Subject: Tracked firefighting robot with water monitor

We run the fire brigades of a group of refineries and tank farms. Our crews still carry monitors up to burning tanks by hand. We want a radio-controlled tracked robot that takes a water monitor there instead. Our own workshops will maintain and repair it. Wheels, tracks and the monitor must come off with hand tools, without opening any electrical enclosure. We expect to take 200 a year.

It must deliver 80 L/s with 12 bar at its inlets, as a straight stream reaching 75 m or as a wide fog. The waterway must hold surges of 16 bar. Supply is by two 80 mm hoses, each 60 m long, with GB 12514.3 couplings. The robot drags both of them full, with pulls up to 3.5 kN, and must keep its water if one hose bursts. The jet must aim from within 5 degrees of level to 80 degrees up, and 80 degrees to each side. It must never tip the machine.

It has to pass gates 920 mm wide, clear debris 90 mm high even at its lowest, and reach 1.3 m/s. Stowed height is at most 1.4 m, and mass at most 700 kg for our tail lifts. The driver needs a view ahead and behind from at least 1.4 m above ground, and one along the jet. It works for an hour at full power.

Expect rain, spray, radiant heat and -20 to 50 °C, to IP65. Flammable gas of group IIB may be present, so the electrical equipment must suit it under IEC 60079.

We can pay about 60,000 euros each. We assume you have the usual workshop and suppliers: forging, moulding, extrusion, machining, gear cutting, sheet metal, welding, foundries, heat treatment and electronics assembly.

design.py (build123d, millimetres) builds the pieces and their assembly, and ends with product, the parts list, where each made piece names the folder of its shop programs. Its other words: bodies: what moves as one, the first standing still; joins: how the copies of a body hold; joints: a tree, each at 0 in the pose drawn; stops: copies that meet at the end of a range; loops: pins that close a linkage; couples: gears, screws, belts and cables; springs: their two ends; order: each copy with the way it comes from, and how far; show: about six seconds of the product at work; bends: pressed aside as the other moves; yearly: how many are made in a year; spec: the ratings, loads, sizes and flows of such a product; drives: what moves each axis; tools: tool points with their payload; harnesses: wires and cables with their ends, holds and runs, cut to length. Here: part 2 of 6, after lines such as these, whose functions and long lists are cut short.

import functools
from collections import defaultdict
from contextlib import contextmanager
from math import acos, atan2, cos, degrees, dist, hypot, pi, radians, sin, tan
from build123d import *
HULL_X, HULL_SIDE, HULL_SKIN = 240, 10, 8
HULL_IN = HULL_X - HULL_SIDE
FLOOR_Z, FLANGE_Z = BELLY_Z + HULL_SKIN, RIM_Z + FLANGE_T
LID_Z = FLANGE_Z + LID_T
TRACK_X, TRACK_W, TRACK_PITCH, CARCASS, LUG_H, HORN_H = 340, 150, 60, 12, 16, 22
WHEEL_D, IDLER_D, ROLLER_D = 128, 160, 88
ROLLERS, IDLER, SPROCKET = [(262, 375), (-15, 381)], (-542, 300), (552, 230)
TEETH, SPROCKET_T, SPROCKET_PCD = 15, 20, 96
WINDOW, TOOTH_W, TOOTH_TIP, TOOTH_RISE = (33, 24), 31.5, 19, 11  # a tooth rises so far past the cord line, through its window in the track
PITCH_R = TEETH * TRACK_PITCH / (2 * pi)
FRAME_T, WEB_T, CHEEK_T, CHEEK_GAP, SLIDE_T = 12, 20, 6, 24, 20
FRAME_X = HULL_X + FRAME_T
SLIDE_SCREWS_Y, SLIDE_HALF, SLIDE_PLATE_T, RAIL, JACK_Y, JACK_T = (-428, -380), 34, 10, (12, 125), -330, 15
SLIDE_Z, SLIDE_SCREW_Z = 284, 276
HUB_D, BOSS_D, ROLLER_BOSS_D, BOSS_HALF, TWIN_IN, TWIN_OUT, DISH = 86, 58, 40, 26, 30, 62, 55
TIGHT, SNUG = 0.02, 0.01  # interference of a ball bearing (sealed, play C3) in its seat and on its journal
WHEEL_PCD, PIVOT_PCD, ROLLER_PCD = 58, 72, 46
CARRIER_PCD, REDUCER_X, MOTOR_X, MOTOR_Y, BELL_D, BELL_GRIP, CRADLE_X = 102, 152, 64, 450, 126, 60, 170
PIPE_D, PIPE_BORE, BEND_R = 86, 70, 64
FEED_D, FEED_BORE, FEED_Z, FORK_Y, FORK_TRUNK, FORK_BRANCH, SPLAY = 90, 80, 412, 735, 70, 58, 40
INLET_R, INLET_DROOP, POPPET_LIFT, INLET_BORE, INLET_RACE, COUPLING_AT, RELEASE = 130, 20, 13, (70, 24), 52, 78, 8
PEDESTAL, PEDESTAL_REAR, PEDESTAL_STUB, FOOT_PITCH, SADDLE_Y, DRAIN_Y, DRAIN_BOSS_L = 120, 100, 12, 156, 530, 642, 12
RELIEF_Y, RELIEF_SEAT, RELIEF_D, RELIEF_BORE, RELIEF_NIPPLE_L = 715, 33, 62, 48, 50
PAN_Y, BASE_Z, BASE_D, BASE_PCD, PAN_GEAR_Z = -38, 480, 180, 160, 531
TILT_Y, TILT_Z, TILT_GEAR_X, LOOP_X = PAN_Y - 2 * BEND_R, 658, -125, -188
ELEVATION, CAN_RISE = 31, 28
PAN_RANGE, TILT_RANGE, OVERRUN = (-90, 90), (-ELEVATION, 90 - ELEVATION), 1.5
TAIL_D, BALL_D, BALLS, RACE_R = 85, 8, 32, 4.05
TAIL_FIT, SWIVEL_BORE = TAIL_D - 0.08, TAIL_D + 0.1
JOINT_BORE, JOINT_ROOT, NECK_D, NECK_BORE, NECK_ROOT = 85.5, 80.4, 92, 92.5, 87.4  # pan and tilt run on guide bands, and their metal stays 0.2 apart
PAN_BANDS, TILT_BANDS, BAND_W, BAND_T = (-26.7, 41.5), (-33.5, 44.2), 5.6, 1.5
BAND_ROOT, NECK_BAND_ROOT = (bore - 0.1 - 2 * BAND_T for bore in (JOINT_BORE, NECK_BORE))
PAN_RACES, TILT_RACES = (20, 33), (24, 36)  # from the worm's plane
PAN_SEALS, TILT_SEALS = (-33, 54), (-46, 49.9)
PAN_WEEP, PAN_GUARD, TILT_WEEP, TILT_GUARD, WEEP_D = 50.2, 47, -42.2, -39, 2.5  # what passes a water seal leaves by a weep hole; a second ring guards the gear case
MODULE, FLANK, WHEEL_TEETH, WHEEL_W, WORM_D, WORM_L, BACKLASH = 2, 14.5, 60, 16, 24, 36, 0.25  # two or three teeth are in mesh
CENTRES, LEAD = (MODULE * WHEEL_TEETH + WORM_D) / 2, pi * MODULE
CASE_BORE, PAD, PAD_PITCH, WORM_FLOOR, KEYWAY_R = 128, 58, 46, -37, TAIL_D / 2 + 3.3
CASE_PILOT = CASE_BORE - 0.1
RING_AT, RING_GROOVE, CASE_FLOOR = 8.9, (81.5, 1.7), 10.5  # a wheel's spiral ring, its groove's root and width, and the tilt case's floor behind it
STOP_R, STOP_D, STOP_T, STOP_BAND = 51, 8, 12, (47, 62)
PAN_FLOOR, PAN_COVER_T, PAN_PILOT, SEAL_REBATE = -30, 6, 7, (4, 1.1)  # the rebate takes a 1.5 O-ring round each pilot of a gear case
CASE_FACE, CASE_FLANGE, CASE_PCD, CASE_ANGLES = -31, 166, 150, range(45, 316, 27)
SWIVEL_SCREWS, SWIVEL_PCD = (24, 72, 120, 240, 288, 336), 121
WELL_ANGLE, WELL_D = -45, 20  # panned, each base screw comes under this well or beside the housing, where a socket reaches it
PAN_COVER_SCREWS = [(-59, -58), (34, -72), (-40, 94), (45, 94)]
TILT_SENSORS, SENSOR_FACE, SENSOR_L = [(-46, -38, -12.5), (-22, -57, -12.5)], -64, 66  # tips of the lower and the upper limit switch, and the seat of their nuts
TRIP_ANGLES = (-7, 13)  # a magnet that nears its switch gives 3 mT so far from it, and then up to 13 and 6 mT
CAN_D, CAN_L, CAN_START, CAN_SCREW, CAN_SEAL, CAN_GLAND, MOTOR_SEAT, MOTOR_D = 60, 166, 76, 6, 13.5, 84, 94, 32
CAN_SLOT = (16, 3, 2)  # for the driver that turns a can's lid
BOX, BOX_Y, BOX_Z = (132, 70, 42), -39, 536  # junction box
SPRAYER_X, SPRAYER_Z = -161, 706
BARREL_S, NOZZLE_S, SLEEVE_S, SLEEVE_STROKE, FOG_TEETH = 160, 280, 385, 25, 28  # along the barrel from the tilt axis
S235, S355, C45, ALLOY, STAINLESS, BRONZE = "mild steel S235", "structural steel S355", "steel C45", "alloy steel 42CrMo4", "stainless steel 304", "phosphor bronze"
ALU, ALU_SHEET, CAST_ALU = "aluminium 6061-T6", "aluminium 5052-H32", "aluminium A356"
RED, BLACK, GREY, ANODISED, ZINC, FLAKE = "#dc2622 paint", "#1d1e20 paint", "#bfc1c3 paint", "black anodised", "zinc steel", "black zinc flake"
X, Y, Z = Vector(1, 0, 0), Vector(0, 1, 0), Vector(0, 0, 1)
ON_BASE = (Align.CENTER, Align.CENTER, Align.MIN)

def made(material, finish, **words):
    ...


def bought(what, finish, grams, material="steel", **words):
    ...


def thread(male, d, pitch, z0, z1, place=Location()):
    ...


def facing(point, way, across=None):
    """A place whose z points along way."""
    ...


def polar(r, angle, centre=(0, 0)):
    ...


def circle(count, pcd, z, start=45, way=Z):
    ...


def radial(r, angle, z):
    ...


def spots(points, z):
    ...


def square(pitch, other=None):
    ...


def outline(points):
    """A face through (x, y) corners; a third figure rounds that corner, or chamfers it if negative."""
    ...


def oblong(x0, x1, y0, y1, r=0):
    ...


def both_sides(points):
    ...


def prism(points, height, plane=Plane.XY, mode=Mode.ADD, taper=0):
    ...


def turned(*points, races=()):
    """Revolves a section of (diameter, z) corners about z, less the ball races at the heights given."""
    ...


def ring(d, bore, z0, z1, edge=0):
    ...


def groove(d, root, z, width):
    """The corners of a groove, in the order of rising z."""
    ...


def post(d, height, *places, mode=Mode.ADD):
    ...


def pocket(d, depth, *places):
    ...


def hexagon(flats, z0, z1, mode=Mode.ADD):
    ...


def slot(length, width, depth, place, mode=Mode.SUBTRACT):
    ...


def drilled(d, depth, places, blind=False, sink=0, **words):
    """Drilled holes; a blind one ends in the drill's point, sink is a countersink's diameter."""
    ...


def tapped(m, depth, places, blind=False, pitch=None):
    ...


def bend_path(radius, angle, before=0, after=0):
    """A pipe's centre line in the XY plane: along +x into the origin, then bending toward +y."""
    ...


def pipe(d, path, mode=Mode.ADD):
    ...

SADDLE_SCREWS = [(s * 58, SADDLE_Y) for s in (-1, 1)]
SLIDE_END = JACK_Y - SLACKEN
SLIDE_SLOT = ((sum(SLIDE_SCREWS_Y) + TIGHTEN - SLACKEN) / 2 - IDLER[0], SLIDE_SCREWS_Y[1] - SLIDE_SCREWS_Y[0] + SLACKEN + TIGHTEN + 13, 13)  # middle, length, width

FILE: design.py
@made(ALLOY, BLACK)
def make_idler_slide():  # quenched and tempered plate: a knock of 20 kN on the idler gives 425 MPa beside the slot
    low, high, tail = SLIDE_Z - IDLER[1] - SLIDE_HALF, SLIDE_Z - IDLER[1] + SLIDE_HALF, SLIDE_END - IDLER[0]
    with BuildPart() as p:
        prism([(-SLIDE_HALF, low, 45), (tail, low, 3), (tail, high, 3), (42, high, 10), (16, SLIDE_HALF, 30), (-SLIDE_HALF, SLIDE_HALF, 32)], SLIDE_T)
        pocket(36, SLIDE_T, Pos(0, 0, SLIDE_T))
        slot(*SLIDE_SLOT[1:], SLIDE_T, Pos(SLIDE_SLOT[0], SLIDE_SCREW_Z - IDLER[1], SLIDE_T))
    return p.part


@made(C45, FLAKE)
def make_slide_plate():  # bridges the slot under both screws' heads
    pitch = SLIDE_SCREWS_Y[1] - SLIDE_SCREWS_Y[0]
    with BuildPart() as p:
        prism(oblong(-13, pitch + 13, -20, 20, 4), SLIDE_PLATE_T)
        drilled(12.5, SLIDE_PLATE_T, spots([(0, 0), (pitch, 0)], SLIDE_PLATE_T))
    return p.part


@made(S355, BLACK)
def make_slide_rail():  # the slide runs between two, which take a knock from below off its screws
    side, length = RAIL
    with BuildPart() as p:
        Box(side, side, length, align=ON_BASE)
    return p.part


@made(S355, BLACK)
def make_jack_block():
    with BuildPart() as p:
        prism(oblong(-10, 10, -18, 18), JACK_T)
        tapped(10, JACK_T, [Pos(0, 0, JACK_T)])
    return p.part


IDLER_BEARINGS, IDLER_BEARING_W = (-55, 23), 19
IDLER_BEARING = "double-row angular contact ball bearing 3006, 30 x 55 x 19, sealed"  # each bears 15 kN at rest


@bought(IDLER_BEARING, "steel", 60)
def make_idler_bearing_inner_ring():
    with BuildPart() as p:
        turned((30, 0, -1), (39.4, 0), (39.4, IDLER_BEARING_W), (30, IDLER_BEARING_W, -1))
    return p.part


@bought(IDLER_BEARING, "steel", 100)
def make_idler_bearing_outer_ring():
    with BuildPart() as p:
        turned((39.5, 0), (55, 0, -1), (55, IDLER_BEARING_W, -1), (39.5, IDLER_BEARING_W))
    return p.part


@made(ALLOY, BLACK, threads=[thread(True, 24, 1.5, 41.5, 56)])
def make_idler_axle():  # a knock of 20 kN on the idler gives 415 MPa at the rounded shoulder
    root = FRAME_X + SLIDE_T - TRACK_X
    with BuildPart() as p:
        turned((0, root - SLIDE_T + 3), (35.7, root - SLIDE_T + 3, -1), (35.7, root), (44, root), (44, -62), (37, -58), (37, -55), (30 + SNUG, -55, 1), (30 + SNUG, 38.5, -0.7),
               (21.4, 38.5), (21.4, 41.5), (24, 41.5), (24, 56, -1.2), (0, 56))
    return p.part


@made(C45, BLACK)
def make_idler_hub():
    seat, land = 55 - TIGHT, IDLER_BEARINGS[0] + IDLER_BEARING_W
    with BuildPart() as p:
        turned((seat, -DISH, -0.5), (61.94, -DISH, -1), (61.94, -TWIN_IN), (84, -TWIN_IN), (84, TWIN_IN), (61.94, TWIN_IN), (61.94, DISH, -1), (seat, DISH, -0.5),
               (seat, IDLER_BEARINGS[1]), (49, IDLER_BEARINGS[1]), (49, land), (seat, land))
        tapped(5, 14, circle(4, PIVOT_PCD, TWIN_IN) + circle(4, PIVOT_PCD, -TWIN_IN, way=-Z), blind=True)
    return p.part


@made(S235, "blackened steel")
def make_idler_spacer():
    with BuildPart() as p:
        ring(37, 30.4, IDLER_BEARINGS[0] + IDLER_BEARING_W, IDLER_BEARINGS[1], 0.3)
    return p.part


@made(C45, BLACK)
def make_idler_wheel():
    with BuildPart() as p:
        turned((62, TWIN_IN, -1), (IDLER_D, TWIN_IN, 3), (IDLER_D, TWIN_OUT, 4), (142, TWIN_OUT, 2), (134, DISH, 2), (62, DISH))
        drilled(5.5, DISH - TWIN_IN, circle(4, PIVOT_PCD, DISH))
    return p.part


# ---------------------------------------------------------------- track drive; z is measured outward from the hull's side
SPROCKET_AT = TRACK_X - HULL_X - SPROCKET_T / 2
SHAFT_END = -47
SHAFT_KEYS = [(12, 45, 20, 101.5, 5), (10, 40, 16, -35.5, 5)]  # seats to DIN 6885: width, length, shaft radius, middle, depth; the second runs out at the end
DRIVE_BEARINGS, NUT_LOCK = (16, 47), radial(42, 0, 74)  # 32008
NUT_SEAL = (66, 70)  # the relief of the carrier's thread holds an O-ring round the nut's nose


@made(C45, BLACK)
def make_sprocket():  # the cores seat on the root and bear flat on upright flanks; to ride over the tips they need 45 of slack, and the belt has 34 at full bump
    root = PITCH_R - CARCASS / 2 - 0.1
    tooth = outline(both_sides([(TOOTH_W / 2, root - 5), (TOOTH_W / 2, PITCH_R + 2, 6), (TOOTH_TIP / 2, PITCH_R + TOOTH_RISE, 5)]))
    with BuildPart() as p:
        with BuildSketch() as disc:
            Circle(root)
            with PolarLocations(0, TEETH, 180 / TEETH - 90):
                add(tooth)
            fillet([v for v in disc.vertices() if abs(hypot(v.X, v.Y) - root) < 0.01 and abs(v.Y) > 0.1], 3)
            with PolarLocations(95, 6, 30):
                Circle(17, mode=Mode.SUBTRACT)
            Circle(35.1, mode=Mode.SUBTRACT)
        extrude(amount=SPROCKET_T)
        tapped(10, SPROCKET_T, circle(6, SPROCKET_PCD, SPROCKET_T, 0))
    return p.part


@made(C45, BLACK)
def make_sprocket_hub():
    face = SPROCKET_AT + SPROCKET_T
    with BuildPart() as p:
        turned((40, 66, -0.5), (52, 66, -0.7), (52, 85), (69.9, 85, -1), (69.9, face), (122, face), (122, face + 10, -2), (70, face + 10, 3), (70, 128, -1), (54, 128), (54, 126.5), (40, 126.5, -0.5))
        prism(oblong(0, 23.3, -6, 6), 70, Plane.XY.offset(60), Mode.SUBTRACT)
        drilled(10.5, 10, circle(6, SPROCKET_PCD, face + 10, 0))
    return p.part


@made(C45, BLACK)
def make_hub_cone():
    with BuildPart() as p:
        turned((13, 0), (66, 0, -0.5), (66, 5), (34, 20), (13, 20))
    return p.part


@made(ALLOY, "blackened steel")
def make_drive_shaft():
    seat = 40 + 2 * TIGHT
    with BuildPart() as p:
        turned((0, SHAFT_END), (31.98, SHAFT_END, -1), (31.98, -15), (39.94, -15, -1), (39.94, 15), (seat, 16), (seat, 35), (48, 35), (48, 47), (seat, 47), (seat, 65), (39.94, 66), (39.94, 127, -1), (0, 127))
        for width, length, r, z, depth in SHAFT_KEYS:
            slot(length, width, depth, radial(r, 0, z))
        tapped(12, 24, [Pos(0, 0, 127)], blind=True)
    return p.part


@made(S355, BLACK, threads=[thread(False, 72, 1.5, NUT_SEAL[1], 80)])
def make_bearing_carrier():
    with BuildPart() as p:
        turned((46, -14, -0.5), (79.95, -14, -1), (79.95, 0), (118, 0), (118, 2.3), (128, 2.3), (128, 14, -1), (84, 14), (84, 80, -1), (72, 80), (72, NUT_SEAL[1]), (72.5, NUT_SEAL[1]), (72.5, NUT_SEAL[0]), (68 - 2 * TIGHT, NUT_SEAL[0], -0.5), (68 - 2 * TIGHT, 16), (60, 16), (60, 13), (46, 13))
        drilled(11, 14, circle(4, CARRIER_PCD, 14))
        tapped(6, 6.5, [NUT_LOCK])
    return p.part


@made(C45, FLAKE, threads=[thread(True, 72, 1.5, NUT_SEAL[1], 83)])
def make_bearing_nut():  # preloads the taper bearings and holds the lip seal
    with BuildPart() as p:
        turned((58, NUT_SEAL[0]), (67.6, NUT_SEAL[0], -0.6), (67.6, NUT_SEAL[1]), (72, NUT_SEAL[1], -1), (72, 83, -1), (62, 83, -0.5), (62, 75), (58, 75))
        drilled(2.5, 4, circle(2, 66.4, 83), blind=True)
    return p.part


@made(BRONZE, "bronze")
def make_flame_sleeve():  # 26 long; pressed in, it leaves a gap of 0.26 on the diameter
    with BuildPart() as p:
        ring(46.05, 40.25, -14, 12, 0.5)
    return p.part


@made(ALU, "aluminium")
def make_bell_housing():  # two screws of its own hold and clock it on the reducer
    length = HULL_IN - REDUCER_X
    with BuildPart() as p:
        ring(BELL_D, 80, 0, length, 0.7)
        drilled(11, length, circle(4, CARRIER_PCD, length))
        pocket(11, length - BELL_GRIP, *circle(2, CARRIER_PCD, length, 0))
        drilled(6.6, BELL_GRIP, circle(2, CARRIER_PCD, 0, 0, -Z))
    return p.part


@made(S235, GREY)
def make_drive_cradle():  # the bell housing lies in it while the carrier goes in
    with BuildPart() as p:
        prism(oblong(-28, 28, FLOOR_Z - SPROCKET[1], 5 - BELL_D / 2), HULL_SIDE)
        pocket(BELL_D + 1, HULL_SIDE, Pos(0, 0, HULL_SIDE))
    return p.part


@made(S235, GREY)
def make_reducer_rest():  # under the reducer's flat side, which it holds level
    with BuildPart() as p:
        prism(oblong(-40, 40, FLOOR_Z - SPROCKET[1], -57.5), HULL_SIDE)
    return p.part


@made(ALLOY, "blackened steel")
def make_shaft_coupling():
    with BuildPart() as p:
        ring(54, 32, 0, 67, 0.7)
        prism(oblong(0, 19.3, -5, 5), 67, mode=Mode.SUBTRACT)
    return p.part


def key(width, length, height):
    slot(length, width, height, Pos(0, 0, height), Mode.ADD)


@bought("parallel key DIN 6885 A 12 x 8 x 45", "steel", 32)
def make_sprocket_key():
    with BuildPart() as p:
        key(*SHAFT_KEYS[0][:2], 8)
    return p.part


@bought("parallel key DIN 6885 AB 10 x 8 x 32", "steel", 19)
def make_coupling_key():
    with BuildPart() as p:
        key(*SHAFT_KEYS[1][:2], 8)
        prism(oblong(-21, -12, -6, 6), 8, mode=Mode.SUBTRACT)
    return p.part


@bought("tapered roller bearing 32008, 40 x 68 x 19", "steel", 170)
def make_taper_bearing_cone():
    with BuildPart() as p:
        turned((40, 0, -1), (54, 0), (54, 19), (40, 19, -1))
    return p.part


@bought("tapered roller bearing 32008, 40 x 68 x 19", "steel", 100)
def make_taper_bearing_cup():
    with BuildPart() as p:
        turned((54.1, 0), (68, 0, -1), (68, 19, -1), (54.1, 19))
    return p.part


@bought("rotary shaft lip seal 52 x 62 x 7, FKM", "black rubber", 12, "rubber FKM")
def make_shaft_seal():
    with BuildPart() as p:
        turned((59, 0), (62, 0), (62, 7), (54, 7), (51.8, 2), (53.5, 1.5), (56, 5), (59, 5))
    return p.part


REDUCER = "right-angle planetary gearbox, size 115, 30:1, 260 N m rated, 420 N m peak"
DRIVE_MOTOR = "brushless servo motor 48 V 1760 W, 5.6 N m, 3000 rpm, with encoder and 10 N m spring brake"
NECK, INPUT = SPROCKET[0] - MOTOR_Y, MOTOR_X - REDUCER_X


@bought(REDUCER, "#3b3f45 paint", 11000, threads=[thread(False, 10, 1.5, 0, -22, c) for c in circle(4, CARRIER_PCD, 0)] + [thread(False, 6, 1, 0, -12, c) for c in circle(2, CARRIER_PCD, 0, 0)]
        + [thread(False, 8, 1.25, 0, -16, facing((-NECK, y, INPUT + z), -X)) for y, z in square(92)])
def make_reducer():
    with BuildPart() as p:
        turned((0, -32), (117, -32), (117, 0), (79.95, 0), (79.95, 4, -0.5), (0, 4))
        prism(oblong(-57, 57, INPUT - 57, INPUT + 57, -6), NECK + 57, Plane.YZ.offset(-NECK))
        pocket(40.1, 34, Pos(0, 0, 4))
        pocket(10, 22, *circle(4, CARRIER_PCD, 0))
        pocket(6, 12, *circle(2, CARRIER_PCD, 0, 0))
        pocket(95, 5, facing((-NECK, 0, INPUT), -X))
        pocket(24.1, 81.6, facing((-NECK, 0, INPUT), -X))
        pocket(40.1, 110, Location())
        pocket(8, 16, *[facing((-NECK, y, INPUT + z), -X) for y, z in square(92)])
    return p.part


@bought(REDUCER, "steel", 1500)
def make_reducer_output():
    with BuildPart() as p:
        turned((0, -109.9), (40, -109.9), (40, 5.5), (31.98, 5.5), (31.98, 40, -1), (0, 40))
        slot(32, 10, 8, radial(19, 0, 22.5), Mode.ADD)
    return p.part


@bought(REDUCER, "steel", 230)
def make_reducer_input():
    with BuildPart() as p:
        turned((14, 6), (24, 6), (24, NECK - 20.5), (0, NECK - 20.5), (0, 36), (14, 36))
        prism(oblong(0, 9.3, -2.5, 2.5), 36, mode=Mode.SUBTRACT)
    return p.part


@bought(DRIVE_MOTOR, "black paint", 7500, "aluminium")
def make_drive_motor():
    with BuildPart() as p:
        prism(oblong(-55, 55, -55, 55, -4), -12)
        prism(oblong(-55, 55, -55, 55, -29), -170)
        turned((0, -215), (90, -215, 6), (90, -170), (94.95, -170), (94.95, 4, -0.5), (0, 4))
        prism(oblong(-20, 20, 50, 72, 3), -50, Plane.XY.offset(-115))  # terminal box
        pocket(14.1, 16, Pos(0, 0, 4))
        pocket(57, 100.2, Pos(0, 0, -11.9))
        pocket(9, 12, *spots(square(92), 0))
    return p.part


@bought(DRIVE_MOTOR, "steel", 1900)
def make_drive_rotor():
    with BuildPart() as p:
        turned((0, -112), (56, -112), (56, -12), (14, -12), (14, 35.9, -0.5), (0, 35.9))
        slot(25, 5, 5, radial(9, 0, 21), Mode.ADD)
    return p.part


# ---------------------------------------------------------------- feed pipe and inlets
PEDESTAL_Z, PEDESTAL_H, FEED_Y = LID_Z + 10, BASE_Z - 15 - LID_Z - 10, PAN_Y + PEDESTAL_REAR + PEDESTAL_STUB
G14, G2 = (13.16, 1.337), (59.61, 2.309)  # G1/4 and G2 pipe threads
RELIEF_PORT = facing((RELIEF_Y - FORK_Y, 0, -RELIEF_SEAT), -Z, -Y)  # under the fork
PEDESTAL_BORES = (99, 90)  # deep, from the rear and from above
GAUGE_PORT, DRAIN_PORT = facing((PEDESTAL / 2, 0, 75), X, Y), radial(FEED_D / 2, 0, DRAIN_Y - FEED_Y)


@made(ALU, RED)
def make_pedestal_foot():
    with BuildPart() as p:
        prism(oblong(-94, 94, -94, 94, 14), 10)
        pocket(11, 10, *spots(square(FOOT_PITCH), 10))
    return p.part


@made(ALU, RED)
def make_pedestal():  # closed below, so the foot holds no water; the pipe is butt-welded to its stub first, and the flange is seal-welded in the bore
    half, axis = PEDESTAL / 2, FEED_Z - PEDESTAL_Z
    with BuildPart() as p:
        prism(oblong(-half, half, -half, PEDESTAL_REAR), PEDESTAL_H)
        post(FEED_D, PEDESTAL_STUB, facing((0, PEDESTAL_REAR, axis), Y))
        pocket(FEED_BORE, PEDESTAL_BORES[0], facing((0, PEDESTAL_REAR + PEDESTAL_STUB, axis), Y))
        pocket(PIPE_BORE, PEDESTAL_BORES[1], Pos(0, 0, PEDESTAL_H))
        tapped(G14[0], half - PIPE_BORE / 2 + 1, [GAUGE_PORT], pitch=G14[1])
    return p.part


@made(ALU, RED)
def make_pedestal_flange():
    with BuildPart() as p:
        turned((PIPE_BORE, -15, -4), (BASE_D + 3, -15), (BASE_D + 3, 0, -0.5), (90, 0), (90, -2.3), (PIPE_BORE, -2.3))
        tapped(8, 15, circle(8, BASE_PCD, 0))
    return p.part


@made(ALU, RED)
def make_feed_pipe():
    with BuildPart() as p:
        ring(FEED_D, FEED_BORE, 0, FORK_Y - FORK_TRUNK - FEED_Y)
        drilled(18, 7, [DRAIN_PORT])
    return p.part


@made(ALU, RED)
def make_drain_boss():
    with BuildPart() as p:
        turned((0, -5), (17.8, -5, -0.5), (17.8, 0), (24, 0), (24, DRAIN_BOSS_L), (0, DRAIN_BOSS_L))
        tapped(G14[0], DRAIN_BOSS_L + 5, [Pos(0, 0, DRAIN_BOSS_L)], pitch=G14[1])
    return p.part


@bought("automatic drain valve G1/4 with seal, opens under 0.3 bar, 25 bar, anodised", "aluminium", 25, "aluminium", threads=[thread(True, *G14, 0, -10)])
def make_drain_valve():  # empties the waterway behind the hull whenever the pump stops
    with BuildPart() as p:
        turned((0, -10), (G14[0], -10, -1), (G14[0], 0), (17, 0), (17, 24, -1), (8, 24), (8, 16), (0, 16))
        hexagon(19, 0, 8)
    return p.part


@bought("pressure transmitter 0 to 25 bar, G1/4 with seal, 5 V, IP67, with lead and M12 plug", "stainless steel", 90, "stainless steel", threads=[thread(True, *G14, 0, -10)])
def make_pressure_transmitter():
    with BuildPart() as p:
        turned((0, -10), (G14[0], -10, -1), (G14[0], 0), (21, 0), (21, 38, -2), (9, 38), (9, 45), (0, 45))
        hexagon(22, 0, 9)
    return p.part


@made(ALU, RED)
def make_pipe_saddle():
    with BuildPart() as p:
        prism(both_sides([(70, 0), (70, 16, 2), (46, 16, 2), (46, 36)]), 20)
        pocket(FEED_D + 0.2, 20, Pos(0, FEED_Z - LID_Z, 20))
        drilled(9, 16, [facing((x, 16, 10), Y) for x, _ in SADDLE_SCREWS])
    return p.part


def fork_legs(trunk, branch, mode=Mode.ADD):
    """The trunk along -x, domed at the crotch, and the two branches."""
    revolve(outline([(-FORK_TRUNK, 0), (trunk / 2, 0), (trunk / 2, trunk / 2, trunk / 2 - 1), (-FORK_TRUNK, trunk / 2)]), Axis.X, mode=mode)
    for s in (-1, 1):
        post(branch, FORK_BRANCH - 6, facing((*polar(6, s * SPLAY), 0), (*polar(1, s * SPLAY), 0), Z), mode=mode)


@made(CAST_ALU, RED)
def make_inlet_fork():
    with BuildPart() as p:
        fork_legs(FEED_D + 2, PIPE_D)
        fork_legs(FEED_BORE - 2, PIPE_BORE, Mode.SUBTRACT)
        post(RELIEF_D + 0.3, 20, RELIEF_PORT, mode=Mode.SUBTRACT)
        pocket(RELIEF_BORE, 8, RELIEF_PORT)
    return p.part


@made(ALU, RED, threads=[thread(True, *G2, 28, RELIEF_NIPPLE_L)])
def make_relief_nipple():
    with BuildPart() as p:
        turned((RELIEF_BORE, 0, -2), (RELIEF_D, 0, -0.5), (RELIEF_D, 24), (56, 24), (56, 28), (G2[0], 28), (G2[0], RELIEF_NIPPLE_L, -1.6), (RELIEF_BORE, RELIEF_NIPPLE_L))
    return p.part


RELIEF_GRIP, RELIEF_COIL = 20, radial(46, 0, 48)


@bought("pilot-operated relief valve G2, Kv 50, self-draining, opens at 7 bar, and at 12 bar while its 24 V 8 W solenoid is on, anodised, with lead and M12 plug", ANODISED, 1900, "aluminium",
        threads=[thread(False, *G2, 0, RELIEF_GRIP + 2)])
def make_relief_valve():  # drawn shut; open, it sheds 36 L/s at 7 bar onto the ground behind the hull
    with BuildPart() as p:
        turned((G2[0], 0), (68, 0), (68, 22), (100, 30, 3), (100, 66, 3), (64, 82), (64, 92), (52, 92), (52, 60), (0, 60), (0, 40), (RELIEF_BORE, 40), (RELIEF_BORE, RELIEF_GRIP + 2), (G2[0], RELIEF_GRIP + 2))
        hexagon(70, 0, 16)
        post(G2[0], 16, mode=Mode.SUBTRACT)
        post(30, 42, RELIEF_COIL)
    return p.part


SPIGOT_SEAL, SPIDER_AT, SPIDER_T, VALVE_SEAT, VALVE_L = 1.7, 19.7, 12, 62, 70
SOCKET_AT, LOCK_RING_T = 30, 12
SPIDER_TOP, STUB_TIP = SPIDER_AT + SPIDER_T, SOCKET_AT + SPIDER_AT - 2


def spigot(d, z):
    """An M80 x 2 male end on a pipe of diameter d. Its relief holds the O-ring; its tip seats, so its shoulder stands off z."""
    return [(d, z + SPIGOT_SEAL - 2), *groove(80, 77, z + SPIGOT_SEAL, 4)[1:], (80, z + SPIDER_AT, -1.4), (PIPE_BORE, z + SPIDER_AT)]


def socket(floor):
    """The M80 x 2 female end at z = 0, from its floor out to its mouth."""
    return [(80.5, floor), (80.5, 15), (80, 15), (80, 4), (82, 4), (82, 0, -0.6)]


SOCKET_THREAD = thread(False, 80, 2, 4, 15)


@made(ALU, RED, threads=[thread(True, 80, 2, 19, STUB_TIP)])
def make_pipe_stub():  # an adjustable end: its mate turns a full turn on the O-ring's neck, and the lock ring holds it where it should point
    with BuildPart() as p:
        turned((PIPE_BORE, 0), (PIPE_D, 0, -1), (PIPE_D, 15), *groove(80, 77, 17, 4)[1:], *groove(80, 77, SOCKET_AT + 0.5, 6.4), (80, STUB_TIP, -1.4), (PIPE_BORE, STUB_TIP))
    return p.part


@made(ALU, ANODISED, threads=[thread(False, 80, 2, 0, -LOCK_RING_T)])
def make_lock_ring():
    with BuildPart() as p:
        turned((80, -LOCK_RING_T), (96, -LOCK_RING_T, -1.5), (96, 0), (80, 0))
        drilled(5, 3.5, [radial(48, a, -5) for a in (0, 120, 240)], blind=True)  # for a pin spanner
    return p.part


@made(STAINLESS, "stainless steel")
def make_spider():  # carries the baffle's stem, or guides a check valve
    with BuildPart() as p:
        with BuildSketch() as face:
            Circle(38.35)
            Circle(32.5, mode=Mode.SUBTRACT)
            Circle(10)
            with PolarLocations(20, 3):
                Rectangle(30, 7)
            fillet([v for v in face.vertices() if abs(v.Y) > 0.1], 2)
        extrude(amount=SPIDER_T)
        drilled(10.2, SPIDER_T, [Pos(0, 0, SPIDER_T)])
    return p.part


@made(ALU, ANODISED, threads=[SOCKET_THREAD])
def make_check_valve_body():
    with BuildPart() as p:
        turned((98, 0, -1.5), (98, 30), (95, 31.5), (95, VALVE_L - 5), (PIPE_D, VALVE_L), (64, VALVE_L, -2), (64, VALVE_SEAT), (88, VALVE_SEAT), (88, 35), (72, 35), (72, SPIDER_TOP), (77, SPIDER_TOP), (77, 20), *socket(20))
    return p.part


@made("acetal (POM)", "white plastic")
def make_check_poppet():  # water from the other hose shuts it
    heel = SPIDER_TOP + POPPET_LIFT - VALVE_SEAT
    with BuildPart() as p:
        turned((0, -46), (9.9, -46, -1), (9.9, heel), (20, heel), (68, -4), (68, 0, -0.5), (60, 0), (12, 12), (0, 12))
    return p.part


@made(CAST_ALU, BLACK)
def make_inlet_bend():
    with BuildPart() as p:
        pipe(PIPE_D, bend_path(INLET_R, INLET_DROOP))
        pipe(PIPE_BORE, bend_path(INLET_R, INLET_DROOP), Mode.SUBTRACT)
    return p.part


@made(ALU, ANODISED)
def make_inlet_swivel():
    mouth, floor = INLET_BORE
    with BuildPart() as p:
        turned((PIPE_BORE, 0), (PIPE_D, 0), (96, 6), (96, 22), (106, 26), (106, mouth, -3), (SWIVEL_BORE, mouth, -1), (SWIVEL_BORE, floor), (PIPE_BORE, floor), races=[INLET_RACE])
        tapped(10, 11, [radial(53, 90, INLET_RACE)], pitch=1)
    return p.part


@bought("hexagon screw plug M10 x 1 with collar, stainless, thread lock", "stainless steel", 14, "stainless steel", threads=[thread(True, 10, 1, 0, -6.4)])
def make_inlet_race_plug():
    with BuildPart() as p:
        turned((0, -6.4), (10, -6.4, -0.6), (10, 0), (18, 0), (18, 3), (0, 3))
        hexagon(16, 3, 9)
    return p.part


@made(ALU, ANODISED, threads=[thread(True, 80, 2, COUPLING_AT + SPIGOT_SEAL + 2, COUPLING_AT + SPIDER_AT)])
def make_inlet_tail():
    with BuildPart() as p:
        turned((PIPE_BORE, 24.5), (TAIL_FIT, 24.5, -1), *groove(TAIL_FIT, 80, 34, 4), (TAIL_FIT, 70.5), (92, 70.5), *spigot(92, COUPLING_AT), races=[INLET_RACE])
    return p.part


COUPLING = "fire hose snap coupling GB 12514.3, size 80, male half with push ring, M80 x 2 socket, 25 bar"


@bought(COUPLING, ANODISED, 310, "aluminium", threads=[SOCKET_THREAD])
def make_hose_coupling():
    with BuildPart() as p:
        turned((92, 0, -0.5), (92, 23, -2), (84, 23), (84, 32), (76, 32), (76, 62 + RELEASE), (81.5, 62 + RELEASE), (81.5, 84, -2), (68, 84, -1), (68, SPIDER_AT), *socket(SPIDER_AT))
    return p.part


@bought(COUPLING, ANODISED, 110, "aluminium")
def make_push_ring():  # pushed toward the hose, it lifts the three claws of the hose's half off the nose
    with BuildPart() as p:
        turned((76.3, 32), (104, 32), (104, 38, -1), (82, 38), (82, 62, -1.5), (76.3, 62))
    return p.part


# ---------------------------------------------------------------- monitor; in each joint z = 0 is the worm's plane, and the worm lies at +y with its motor toward -x
WORM = facing((0, CENTRES, 0), -X, -Y)
CASE_SCREWS = [polar(CASE_PCD / 2, a) for a in CASE_ANGLES]
WHEEL_KEYS = [radial(TAIL_D / 2 - 4, a, 0) for a in (0, 180)]  # the floors of the two keyseats
PAN_NIPPLE, TILT_NIPPLE = facing((0, 102, 0), Y, X), radial(71.2, 180 + CAN_RISE, -10)


def keyseats():
    for floor in WHEEL_KEYS:
        slot(WHEEL_W + 8, 8, 8, floor * Pos(0, 0, 8))


def thin_ring_groove(z):
    return groove(TAIL_FIT, 82.2, z, 2.7)


def ring_groove(z):
    root, width = RING_GROOVE
    return groove(TAIL_FIT, root, z, width)


def seal_rebate(bore, face):
    pocket(bore + SEAL_REBATE[0], SEAL_REBATE[1], face)


def stop_angles(low, high):
    """The arc that the wheel's pin doesn't sweep, less its overrun at each end."""
    past = OVERRUN + degrees(STOP_D / 2 / STOP_R)
    return high + past - 90, low - past + 270


PAN_STOPS, TILT_STOPS = stop_angles(*PAN_RANGE), stop_angles(-TILT_RANGE[1], -TILT_RANGE[0])


def stop_screws(arc):
    return [polar(sum(STOP_BAND) / 2, a) for a in (arc[0] + 12, sum(arc) / 2, arc[1] - 12)]


def stop_segment(arc):
    revolve(Rot(0, 0, arc[0]) * (Plane.XZ * outline(oblong(*STOP_BAND, 0, STOP_T))), Axis.Z, arc[1] - arc[0])


@made(S355, ZINC)
def make_pan_stop():  # backs up the limits that the absolute encoder gives
    with BuildPart() as p:
        stop_segment(PAN_STOPS)
        tapped(6, STOP_T, spots(stop_screws(PAN_STOPS), STOP_T))
    return p.part


@made(S355, ZINC)
def make_tilt_stop():
    with BuildPart() as p:
        stop_segment(TILT_STOPS)
        drilled(6.6, STOP_T, spots(stop_screws(TILT_STOPS), STOP_T))
    return p.part


def worm_seat():
    face = WORM * Pos(0, 0, PAD)
    pocket(46, 3, face)
    seal_rebate(46, face)
    pocket(32 - TIGHT, PAD - WORM_FLOOR, face)
    pocket(24, PAD - WORM_FLOOR + 2, face)
    tapped(5, 10, [face * Pos(x, y) for x, y in square(PAD_PITCH)], blind=True)

@made(ALU, ANODISED)
def make_monitor_base():
    foot = BASE_Z - PAN_GEAR_Z
    with BuildPart() as p:
        turned((PIPE_BORE, foot), (BASE_D, foot), (BASE_D, foot + 8, -1), (NECK_D, foot + 8, 2), *groove(NECK_D, NECK_ROOT, PAN_SEALS[0], 4), *groove(NECK_D, NECK_BAND_ROOT, PAN_BANDS[0], BAND_W + 0.2),
               (NECK_D, -8, -0.7), (TAIL_FIT, -8), *ring_groove(RING_AT), *groove(TAIL_FIT, BAND_ROOT, PAN_BANDS[1], BAND_W + 0.2),
               *thin_ring_groove(PAN_GUARD), *groove(TAIL_FIT, JOINT_ROOT, PAN_SEALS[1], 4), (TAIL_FIT, PAN_BORE[1] - 0.5, -1), (PIPE_BORE, PAN_BORE[1] - 0.5), races=PAN_RACES)
        keyseats()
        drilled(9, 8, circle(8, BASE_PCD, foot + 8))
    return p.part


PAN_OUTLINE = [(-70, -125, 3), (70, -125, 3), (70, 102, 3), (-PAD, 102), (-PAD, 36, 12), (-70, 24)]
PAN_POCKET, WELL = oblong(-62, 62, -117, -82, 12), polar(BASE_PCD / 2, WELL_ANGLE)
HAND_PORT = facing((70, CENTRES, 0), X)  # a 6 mm key turns the worm here when there is no power
BOX_SCREWS = [(-39, 0), (44, 20)]


@made(ALU, RED)
def make_pan_housing():
    with BuildPart() as p:
        prism(PAN_OUTLINE, 70, Plane.XY.offset(PAN_FLOOR))
        pocket(CASE_BORE, 42.5, Pos(0, 0, 12.5))
        pocket(106, 30, Pos(0, 0, 40))
        seal_rebate(106, Pos(0, 0, 40))
        seal_rebate(CASE_BORE, facing((0, 0, PAN_FLOOR), -Z))
        prism(PAN_POCKET, 55, Plane.XY.offset(PAN_FLOOR), Mode.SUBTRACT)
        worm_seat()
        tapped(6, 14, [Pos(*polar(SWIVEL_PCD / 2, a), 40) for a in SWIVEL_SCREWS], blind=True)
        pocket(11, 6, *spots(PAN_COVER_SCREWS, 40))
        drilled(6.6, 64, spots(PAN_COVER_SCREWS, 34))
        drilled(11, 19, [radial(70, 0, z) for z in PAN_RACES])  # the way in for the balls
        drilled(11, 32, [HAND_PORT])
        drilled(WELL_D, 70, [Pos(*WELL, 40)])
        tapped(6, 15, [PAN_NIPPLE])
        tapped(5, 9, [facing((70, BOX_Y - PAN_Y + y, BOX_Z - PAN_GEAR_Z + z), X) for y, z in BOX_SCREWS], blind=True)
    return p.part


@made(ALU, RED)
def make_pan_cover():  # piloted in the housing; its bore runs on the lower guide band
    with BuildPart() as p:
        prism(PAN_OUTLINE, PAN_COVER_T)
        post(CASE_PILOT, PAN_COVER_T + PAN_PILOT)
        pocket(NECK_BORE, PAN_COVER_T + PAN_PILOT, Pos(0, 0, PAN_COVER_T + PAN_PILOT))
        chamfer([e for e in p.edges().filter_by(GeomType.CIRCLE) if e.is_closed and abs(e.arc_center.Z - PAN_COVER_T) > 1], 0.7)
        tapped(6, PAN_COVER_T, spots(PAN_COVER_SCREWS, PAN_COVER_T))
        drilled(WELL_D, PAN_COVER_T, [Pos(*WELL, PAN_COVER_T)])
        drilled(6.6, PAN_COVER_T + PAN_PILOT, [facing((*at, 0), -Z) for at in stop_screws(PAN_STOPS)], sink=2.24 * 6)
    return p.part


@bought("sealing plug for an 11 hole, NBR", "black rubber", 1, "rubber NBR")
def make_case_plug():
    with BuildPart() as p:
        turned((0, -8), (12, -8, -1), (12, -0.5), (6, -0.5), (6, -5), (0, -5))
    return p.part


@bought("guide band 5.6 x 1.5, fabric and PTFE, cut 262 long from the roll", "#3d5560 plastic", 4, "PTFE", flexible=True)
def make_guide_band():
    with BuildPart() as p:
        ring(BAND_ROOT + 2 * BAND_T, BAND_ROOT, -BAND_W / 2, BAND_W / 2)
    return p.part


@bought("guide band 5.6 x 1.5, fabric and PTFE, cut 284 long from the roll", "#3d5560 plastic", 4, "PTFE", flexible=True)
def make_neck_guide_band():
    with BuildPart() as p:
        ring(NECK_BAND_ROOT + 2 * BAND_T, NECK_BAND_ROOT, -BAND_W / 2, BAND_W / 2)
    return p.part


RISER_AT, PAN_BORE = TILT_Z - BEND_R - PAN_GEAR_Z, (13, 59)


@made(ALU, RED)
def make_pan_swivel():
    mouth, floor = PAN_BORE
    with BuildPart() as p:
        turned((JOINT_BORE, mouth, -1), (105.95, mouth, -1), (105.95, 40), (134, 40), (134, 48, -1), (100, 48), (100, 60.5), (PIPE_D, RISER_AT), (PIPE_BORE, RISER_AT), (PIPE_BORE, floor), (JOINT_BORE, floor), races=PAN_RACES)
        drilled(6.6, 8, [Pos(*polar(SWIVEL_PCD / 2, a), 48) for a in SWIVEL_SCREWS])
        tapped(10, 11, [radial(53, 0, z) for z in PAN_RACES])
        drilled(WEEP_D, 7.5, [radial(50, a, PAN_WEEP) for a in (96, 180)])
    return p.part


RISER_RUN, BOSS_AT = -LOOP_X - BEND_R, facing((SPRAYER_Z - TILT_Z + BEND_R, -SPRAYER_X, 0), X)
G34 = (26.44, 1.814)  # G3/4 pipe thread, made up with sealant


@made(CAST_ALU, RED)
def make_riser():
    with BuildPart() as p:
        pipe(PIPE_D, bend_path(BEND_R, 90, after=RISER_RUN))
        post(40, 20, BOSS_AT * Pos(0, 0, -20))
        pipe(PIPE_BORE, bend_path(BEND_R, 90, after=RISER_RUN), Mode.SUBTRACT)
        tapped(G34[0], 17, [BOSS_AT], pitch=G34[1])
    return p.part


LOOP_RUN = TILT_GEAR_X + CASE_FACE - LOOP_X
LOOP_FACE = facing((-LOOP_RUN, 0, 0), -X, Y)  # z toward the tilt housing, x rearward, y up
TAIL_TIP = TILT_SEALS[0] - 4.5
LOOP_FLOOR, WEEP_IN, WEEP_OUT = TAIL_TIP - 0.5 - CASE_FACE, Vector(0, -JOINT_BORE / 2, TILT_WEEP - CASE_FACE), Vector(0, -CASE_FLANGE / 2 - 0.5, -4)


def loop_outside():
    pipe(PIPE_D, bend_path(BEND_R, 180, LOOP_RUN))
    flange = [(3, 0), (3, CASE_PILOT / 2), (0, CASE_PILOT / 2), (0, CASE_FLANGE / 2), (-8, CASE_FLANGE / 2, 2), (-16, 51, 3), (-23, 50, 4), (-30, 41), (-30, 0)]
    revolve(outline([(-LOOP_RUN - c[0], *c[1:]) for c in flange]), Axis.X)


@made(CAST_ALU, RED)
def make_loop():
    with BuildPart() as p:
        loop_outside()
        pipe(PIPE_BORE, bend_path(BEND_R, 180, before=LOOP_RUN + 3), Mode.SUBTRACT)
        pocket(JOINT_BORE, 3 - LOOP_FLOOR, LOOP_FACE * Pos(0, 0, 3))
        with Locations(LOOP_FACE * Pos(0, 0, 2)):
            Cone(JOINT_BORE / 2, JOINT_BORE / 2 + 1, 1, align=ON_BASE, mode=Mode.SUBTRACT)
        weep = LOOP_FACE * facing(WEEP_OUT, WEEP_OUT - WEEP_IN)
        drilled(4, 32, [weep], blind=True)
        drilled(WEEP_D, 10.5, [weep * Pos(0, 0, -32)])
        drilled(6.6, 11, [LOOP_FACE * c for c in spots(CASE_SCREWS, 0)])
        pocket(12, 4, *[LOOP_FACE * c for c in spots(CASE_SCREWS, -8)])  # spot faces
        tapped(6, 11.5, [LOOP_FACE * Rot(0, 0, -CAN_RISE) * c for c in spots(stop_screws(TILT_STOPS), 3)], blind=True)
    return p.part


LEVEL = Rot(0, 0, CAN_RISE)
MOUTH, CASE_STOCK = 53, 2


def tilt_case():
    """The tilt housing as cast, drawn from its flange, with stock on the faces that are cut."""
    low, high = CASE_FACE - CASE_STOCK, MOUTH + CASE_STOCK
    floor = Plane.XY.offset(low)
    turned((0, low), (CASE_FLANGE, low), (CASE_FLANGE - 1, -21, 2), (143, -21, 3), (140, 17, 6), (106, 17, 4), (104, high), (0, high))
    with BuildPart() as tunnel:
        prism([(CENTRES - 24, low), (CENTRES + 24, low), (CENTRES + 22, 23, 21), (CENTRES - 22, 23, 21)], 99, Plane.YZ.offset(-50))
        prism([(48, low), (46, 23), (50, 23), (50, low)], -CASE_FLANGE, Plane.XZ, Mode.SUBTRACT)
    add(tunnel.part)
    prism(oblong(-PAD - 4, -PAD + 24, CENTRES - 32, CENTRES + 32, 4), 63, floor, taper=1.5)
    prism(oblong(SENSOR_FACE - CASE_STOCK, -20, -68, -27, 4), 47, Plane(LEVEL * floor.location), taper=1.5)


def tilt_bore():
    rim, floor = (CASE_BORE + SEAL_REBATE[0]) / 2, CASE_FACE + SEAL_REBATE[1]
    half = outline([(0, CASE_FACE), (rim, CASE_FACE), (rim, floor), (CASE_BORE / 2, floor), (CASE_BORE / 2, CASE_FLOOR), (JOINT_BORE / 2, CASE_FLOOR), (JOINT_BORE / 2, MOUTH - 1), (JOINT_BORE / 2 + 1, MOUTH), (0, MOUTH)])
    return half.fuse(*[Pos(TAIL_D / 2, z) * Face(Wire.make_circle(RACE_R)) for z in TILT_RACES]).clean().face()


@made(CAST_ALU, RED)
def make_tilt_housing():
    with BuildPart() as p:
        tilt_case()
        post(2 * CASE_FLANGE, MOUTH - CASE_FACE, Pos(0, 0, CASE_FACE), mode=Mode.INTERSECT)
        prism(oblong(-PAD - 20, -PAD, CENTRES - 33, CENTRES + 40), 70, Plane.XY.offset(CASE_FACE), Mode.SUBTRACT)  # the motor's pad
        revolve(Plane.XZ * tilt_bore(), Axis.Z, mode=Mode.SUBTRACT)
        worm_seat()
        tapped(6, 9.5, [LEVEL * facing((x, y, CASE_FACE), -Z) for x, y in CASE_SCREWS], blind=True)
        tapped(10, 12, [LEVEL * radial(54, 180, z) for z in TILT_RACES])
        tapped(6, 7.5, [TILT_NIPPLE])
        for x, y, z in TILT_SENSORS:
            seat = LEVEL * facing((SENSOR_FACE, y, z), -X)
            post(16, 8, seat, mode=Mode.SUBTRACT)
            tapped(8, x - SENSOR_FACE + 2, [seat], blind=True, pitch=1)
    return p.part


@made(ALU, RED)
def make_tilt_tail():
    end = -TILT_GEAR_X - BEND_R
    with BuildPart() as p:
        turned((PIPE_BORE, TAIL_TIP), (TAIL_FIT, TAIL_TIP, -1), *groove(TAIL_FIT, JOINT_ROOT, TILT_SEALS[0], 4), *thin_ring_groove(TILT_GUARD), *groove(TAIL_FIT, BAND_ROOT, TILT_BANDS[0], BAND_W + 0.2),
               *ring_groove(-RING_AT), *ring_groove(RING_AT), *groove(TAIL_FIT, BAND_ROOT, TILT_BANDS[1], BAND_W + 0.2), *thin_ring_groove(TILT_SEALS[1]),
               (TAIL_FIT, MOUTH + 0.5), (96, MOUTH + 0.5), (96, end - 4), (PIPE_D, end), (PIPE_BORE, end), races=TILT_RACES)
        keyseats()
    return p.part


OUTLET_RUN = BARREL_S - SOCKET_AT - BEND_R


@made(CAST_ALU, RED)
def make_outlet_bend():
    with BuildPart() as p:
        pipe(PIPE_D, bend_path(BEND_R, 90, after=OUTLET_RUN))
        pipe(PIPE_BORE, bend_path(BEND_R, 90, after=OUTLET_RUN), Mode.SUBTRACT)
    return p.part


THROAT_R = WORM_D / 2 + 0.5  # a little larger than the worm, so that the teeth bear in their middle


def throat(z):
    """How far the gaps between the teeth have risen round the worm, at z from its plane."""
    return z * z / (2 * THROAT_R)


def gear_face(shift):
    """The worm wheel's involute teeth, one of them on +x."""
    r = MODULE * WHEEL_TEETH / 2
    base, root, tip = r * cos(radians(FLANK)), r - 1.4 * MODULE + shift, r + 1.5 * MODULE  # the root leaves room for the cutter's radius
    pressure = lambda radius: acos(min(1, base / radius))
    involute = lambda radius: tan(pressure(radius)) - pressure(radius)
    half = lambda radius: degrees((LEAD / 2 - BACKLASH + 2 * shift * tan(radians(FLANK))) / (2 * r) + involute(r) - involute(radius))
    edges = []
    for k in range(WHEEL_TEETH):
        a, b = 360 * k / WHEEL_TEETH, 360 * (k + 1) / WHEEL_TEETH
        rise, fall = ([polar(radius, a + s * half(radius)) for radius in (root, (root + tip) / 2, tip)] for s in (-1, 1))
        edges += [Edge.make_three_point_arc(*rise), Edge.make_line(rise[2], fall[2]), Edge.make_three_point_arc(*fall[::-1]), Edge.make_line(fall[0], polar(root, b - half(root)))]
    return Face(Wire(edges))


def wheel_blank():
    rim, half = MODULE * (WHEEL_TEETH + 2.5) / 2, WHEEL_W / 2
    return outline([(TAIL_D / 2, -half, -0.6), (rim, -half), (rim, half), (TAIL_D / 2, half, -0.6)]).cut(Pos(CENTRES, 0) * Face(Wire.make_circle(WORM_D / 2 - MODULE))).face()


MAGNETS = [facing((*polar(STOP_R, degrees(atan2(y, x)) + CAN_RISE + limit + trip), -WHEEL_W / 2), -Z)
           for (x, y, _), limit, trip in zip(TILT_SENSORS, TILT_RANGE, TRIP_ANGLES)]  # each meets its switch at one end of the tilt


@made(BRONZE, "bronze")
def make_worm_wheel():  # throated: its teeth wrap the worm and bear on lines, with 310 MPa at the rated torque and 350 at the peak (DIN 3996)
    twist = degrees(WHEEL_W / WORM_D / WHEEL_TEETH)
    with BuildPart() as p:
        loft([Pos(0, 0, s * WHEEL_W / 2) * Rot(0, 0, s * twist) * gear_face(throat(s * WHEEL_W / 2)) for s in (-1, 0, 1)])
        revolve(Plane.XZ * wheel_blank(), Axis.Z, mode=Mode.INTERSECT)
        prism(oblong(-KEYWAY_R, KEYWAY_R, -4, 4), WHEEL_W, Plane.XY.offset(-WHEEL_W / 2), Mode.SUBTRACT)
        drilled(STOP_D + 0.1, WHEEL_W, [facing((0, -STOP_R, -WHEEL_W / 2), -Z)])
        drilled(6.1, 6, MAGNETS, blind=True)
    return p.part


WORM_ROOT, WORM_END, WORM_KEY = WORM_D - 2.5 * MODULE, MOTOR_SEAT - 8, 6.1
WORM_FLAT = LEAD / 2 - 2.5 * MODULE * tan(radians(FLANK))


@made(ALLOY, "steel")
def make_worm():  # single start, right hand, self-locking at 4.8 degrees; its hardened flanks are polished in place of thread grinding
    half, tip, neck = WORM_L / 2, WORM_D + 2 * MODULE, WORM_ROOT - 0.4
    crest = half - (tip - neck) / 2  # the thread's ends are chamfered to the root, which leaves no feather edge
    wide = WORM_FLAT / 2 + 5 * tan(radians(FLANK))
    gap = Plane.XZ * outline([(WORM_ROOT / 2, -WORM_FLAT / 2), (WORM_ROOT / 2 + 5, -wide), (WORM_ROOT / 2 + 5, wide), (WORM_ROOT / 2, WORM_FLAT / 2)])
    one_turn = Solid.sweep(gap, Edge.make_helix(LEAD, LEAD, WORM_D / 2), is_frenet=True)
    with BuildPart() as p:
        turned((0, WORM_FLOOR), (15 + SNUG, WORM_FLOOR, -0.5), (15 + SNUG, -28), (neck, -28), (neck, -half), (tip, -crest), (tip, crest), (neck, half), (neck, 28), (15 + SNUG, 28), (15 + SNUG, 39), (14.92, 40), (14.92, WORM_END, -1), (0, WORM_END))
        for k in range(-3, 3):
            add(Pos(0, 0, k * LEAD) * one_turn, mode=Mode.SUBTRACT)
        prism(oblong(-8, 8, -3.05, 3.05), -11, Plane.XY.offset(WORM_END), Mode.SUBTRACT)  # takes the motor's flats
        drilled(6.2, 9, [facing((0, 0, WORM_FLOOR), -Z)], blind=True)
        hexagon(WORM_KEY, WORM_FLOOR, WORM_FLOOR + 7, Mode.SUBTRACT)
    return p.part


WORM_BEARING = "angular contact ball bearing 7002 AC, 15 x 32 x 9, 25 degrees, sealed"  # a pair, face to face; each bears 8 kN of thrust at rest


@bought(WORM_BEARING, "steel", 12)
def make_worm_bearing_inner_ring():
    with BuildPart() as p:
        turned((15, 0, -0.5), (20.4, 0), (20.4, 9), (15, 9, -0.5))
    return p.part


@bought(WORM_BEARING, "steel", 20)
def make_worm_bearing_outer_ring():
    with BuildPart() as p:
        turned((20.5, 0), (32, 0, -0.5), (32, 9, -0.5), (20.5, 9))
    return p.part


@made(ALU, "aluminium")
def make_worm_spacer():
    with BuildPart() as p:
        ring(31.9, 27, 37.1, PAD - 2.8, 0.3)
    return p.part


@bought("rotary shaft lip seal 15 x 22 x 5, FKM", "black rubber", 2, "rubber FKM")
def make_worm_seal():  # keeps the gear case from the motor
    with BuildPart() as p:
        turned((20, 0), (22, 0), (22, 5), (16.4, 5), (14.7, 1.5), (16, 1), (18, 3.5), (20, 3.5))
    return p.part


@made(ALU, ANODISED)
def make_motor_flange():
    with BuildPart() as p:
        turned((22, PAD - 2.8, -0.5), (45.95, PAD - 2.8, -0.5), (45.95, PAD), (78, PAD), (78, PAD + 8), (51.9, PAD + 8), *groove(51.9, 48.8, CAN_START + CAN_SEAL, 2.7), (51.9, MOTOR_SEAT, -1), (22, MOTOR_SEAT, -0.5))
        prism(oblong(-30, 30, -30, 30), 100, mode=Mode.INTERSECT)
        drilled(5.5, 8, [facing((x, y, PAD), -Z) for x, y in square(PAD_PITCH)])
        drilled(4.5, MOTOR_SEAT - PAD + 2.8, circle(4, 35, PAD - 2.8, 45, -Z), sink=8.96)
        tapped(4, 7.5, [radial(25.95, a, CAN_START + CAN_SCREW) for a in (90, 270)], blind=True)
    return p.part


@made(ALU, ANODISED, threads=[thread(False, 50, 1.5, CAN_L - 5.5, CAN_L - 14)])
def make_motor_can():
    with BuildPart() as p:
        turned((52, 0, -0.7), (CAN_D, 0, -0.5), (CAN_D, CAN_L - 4), (56, CAN_L - 4), (56, CAN_L - 5.5), (50, CAN_L - 5.5), (50, CAN_L - 14),
               (50.4, CAN_L - 14), (50.4, CAN_L - 18), (46, CAN_L - 18), (46, 19), (52, 19))
        drilled(4.5, 5, [radial(CAN_D / 2, a, CAN_SCREW) for a in (90, 270)])
        pocket(18, 1.5, radial(CAN_D / 2, 0, CAN_GLAND))
        tapped(12, 7, [radial(CAN_D / 2 - 1.5, 0, CAN_GLAND)], pitch=1.5)
    return p.part


@made(ALU, "aluminium", threads=[thread(True, 50, 1.5, -3, -10)])
def make_can_lid():
    with BuildPart() as p:
        turned((0, -10), (50, -10, -1), (50, -3), (47.6, -3), (47.6, 0), (CAN_D, 0), (CAN_D, 4, -1), (0, 4))
        slot(*CAN_SLOT, Pos(0, 0, 4))
    return p.part
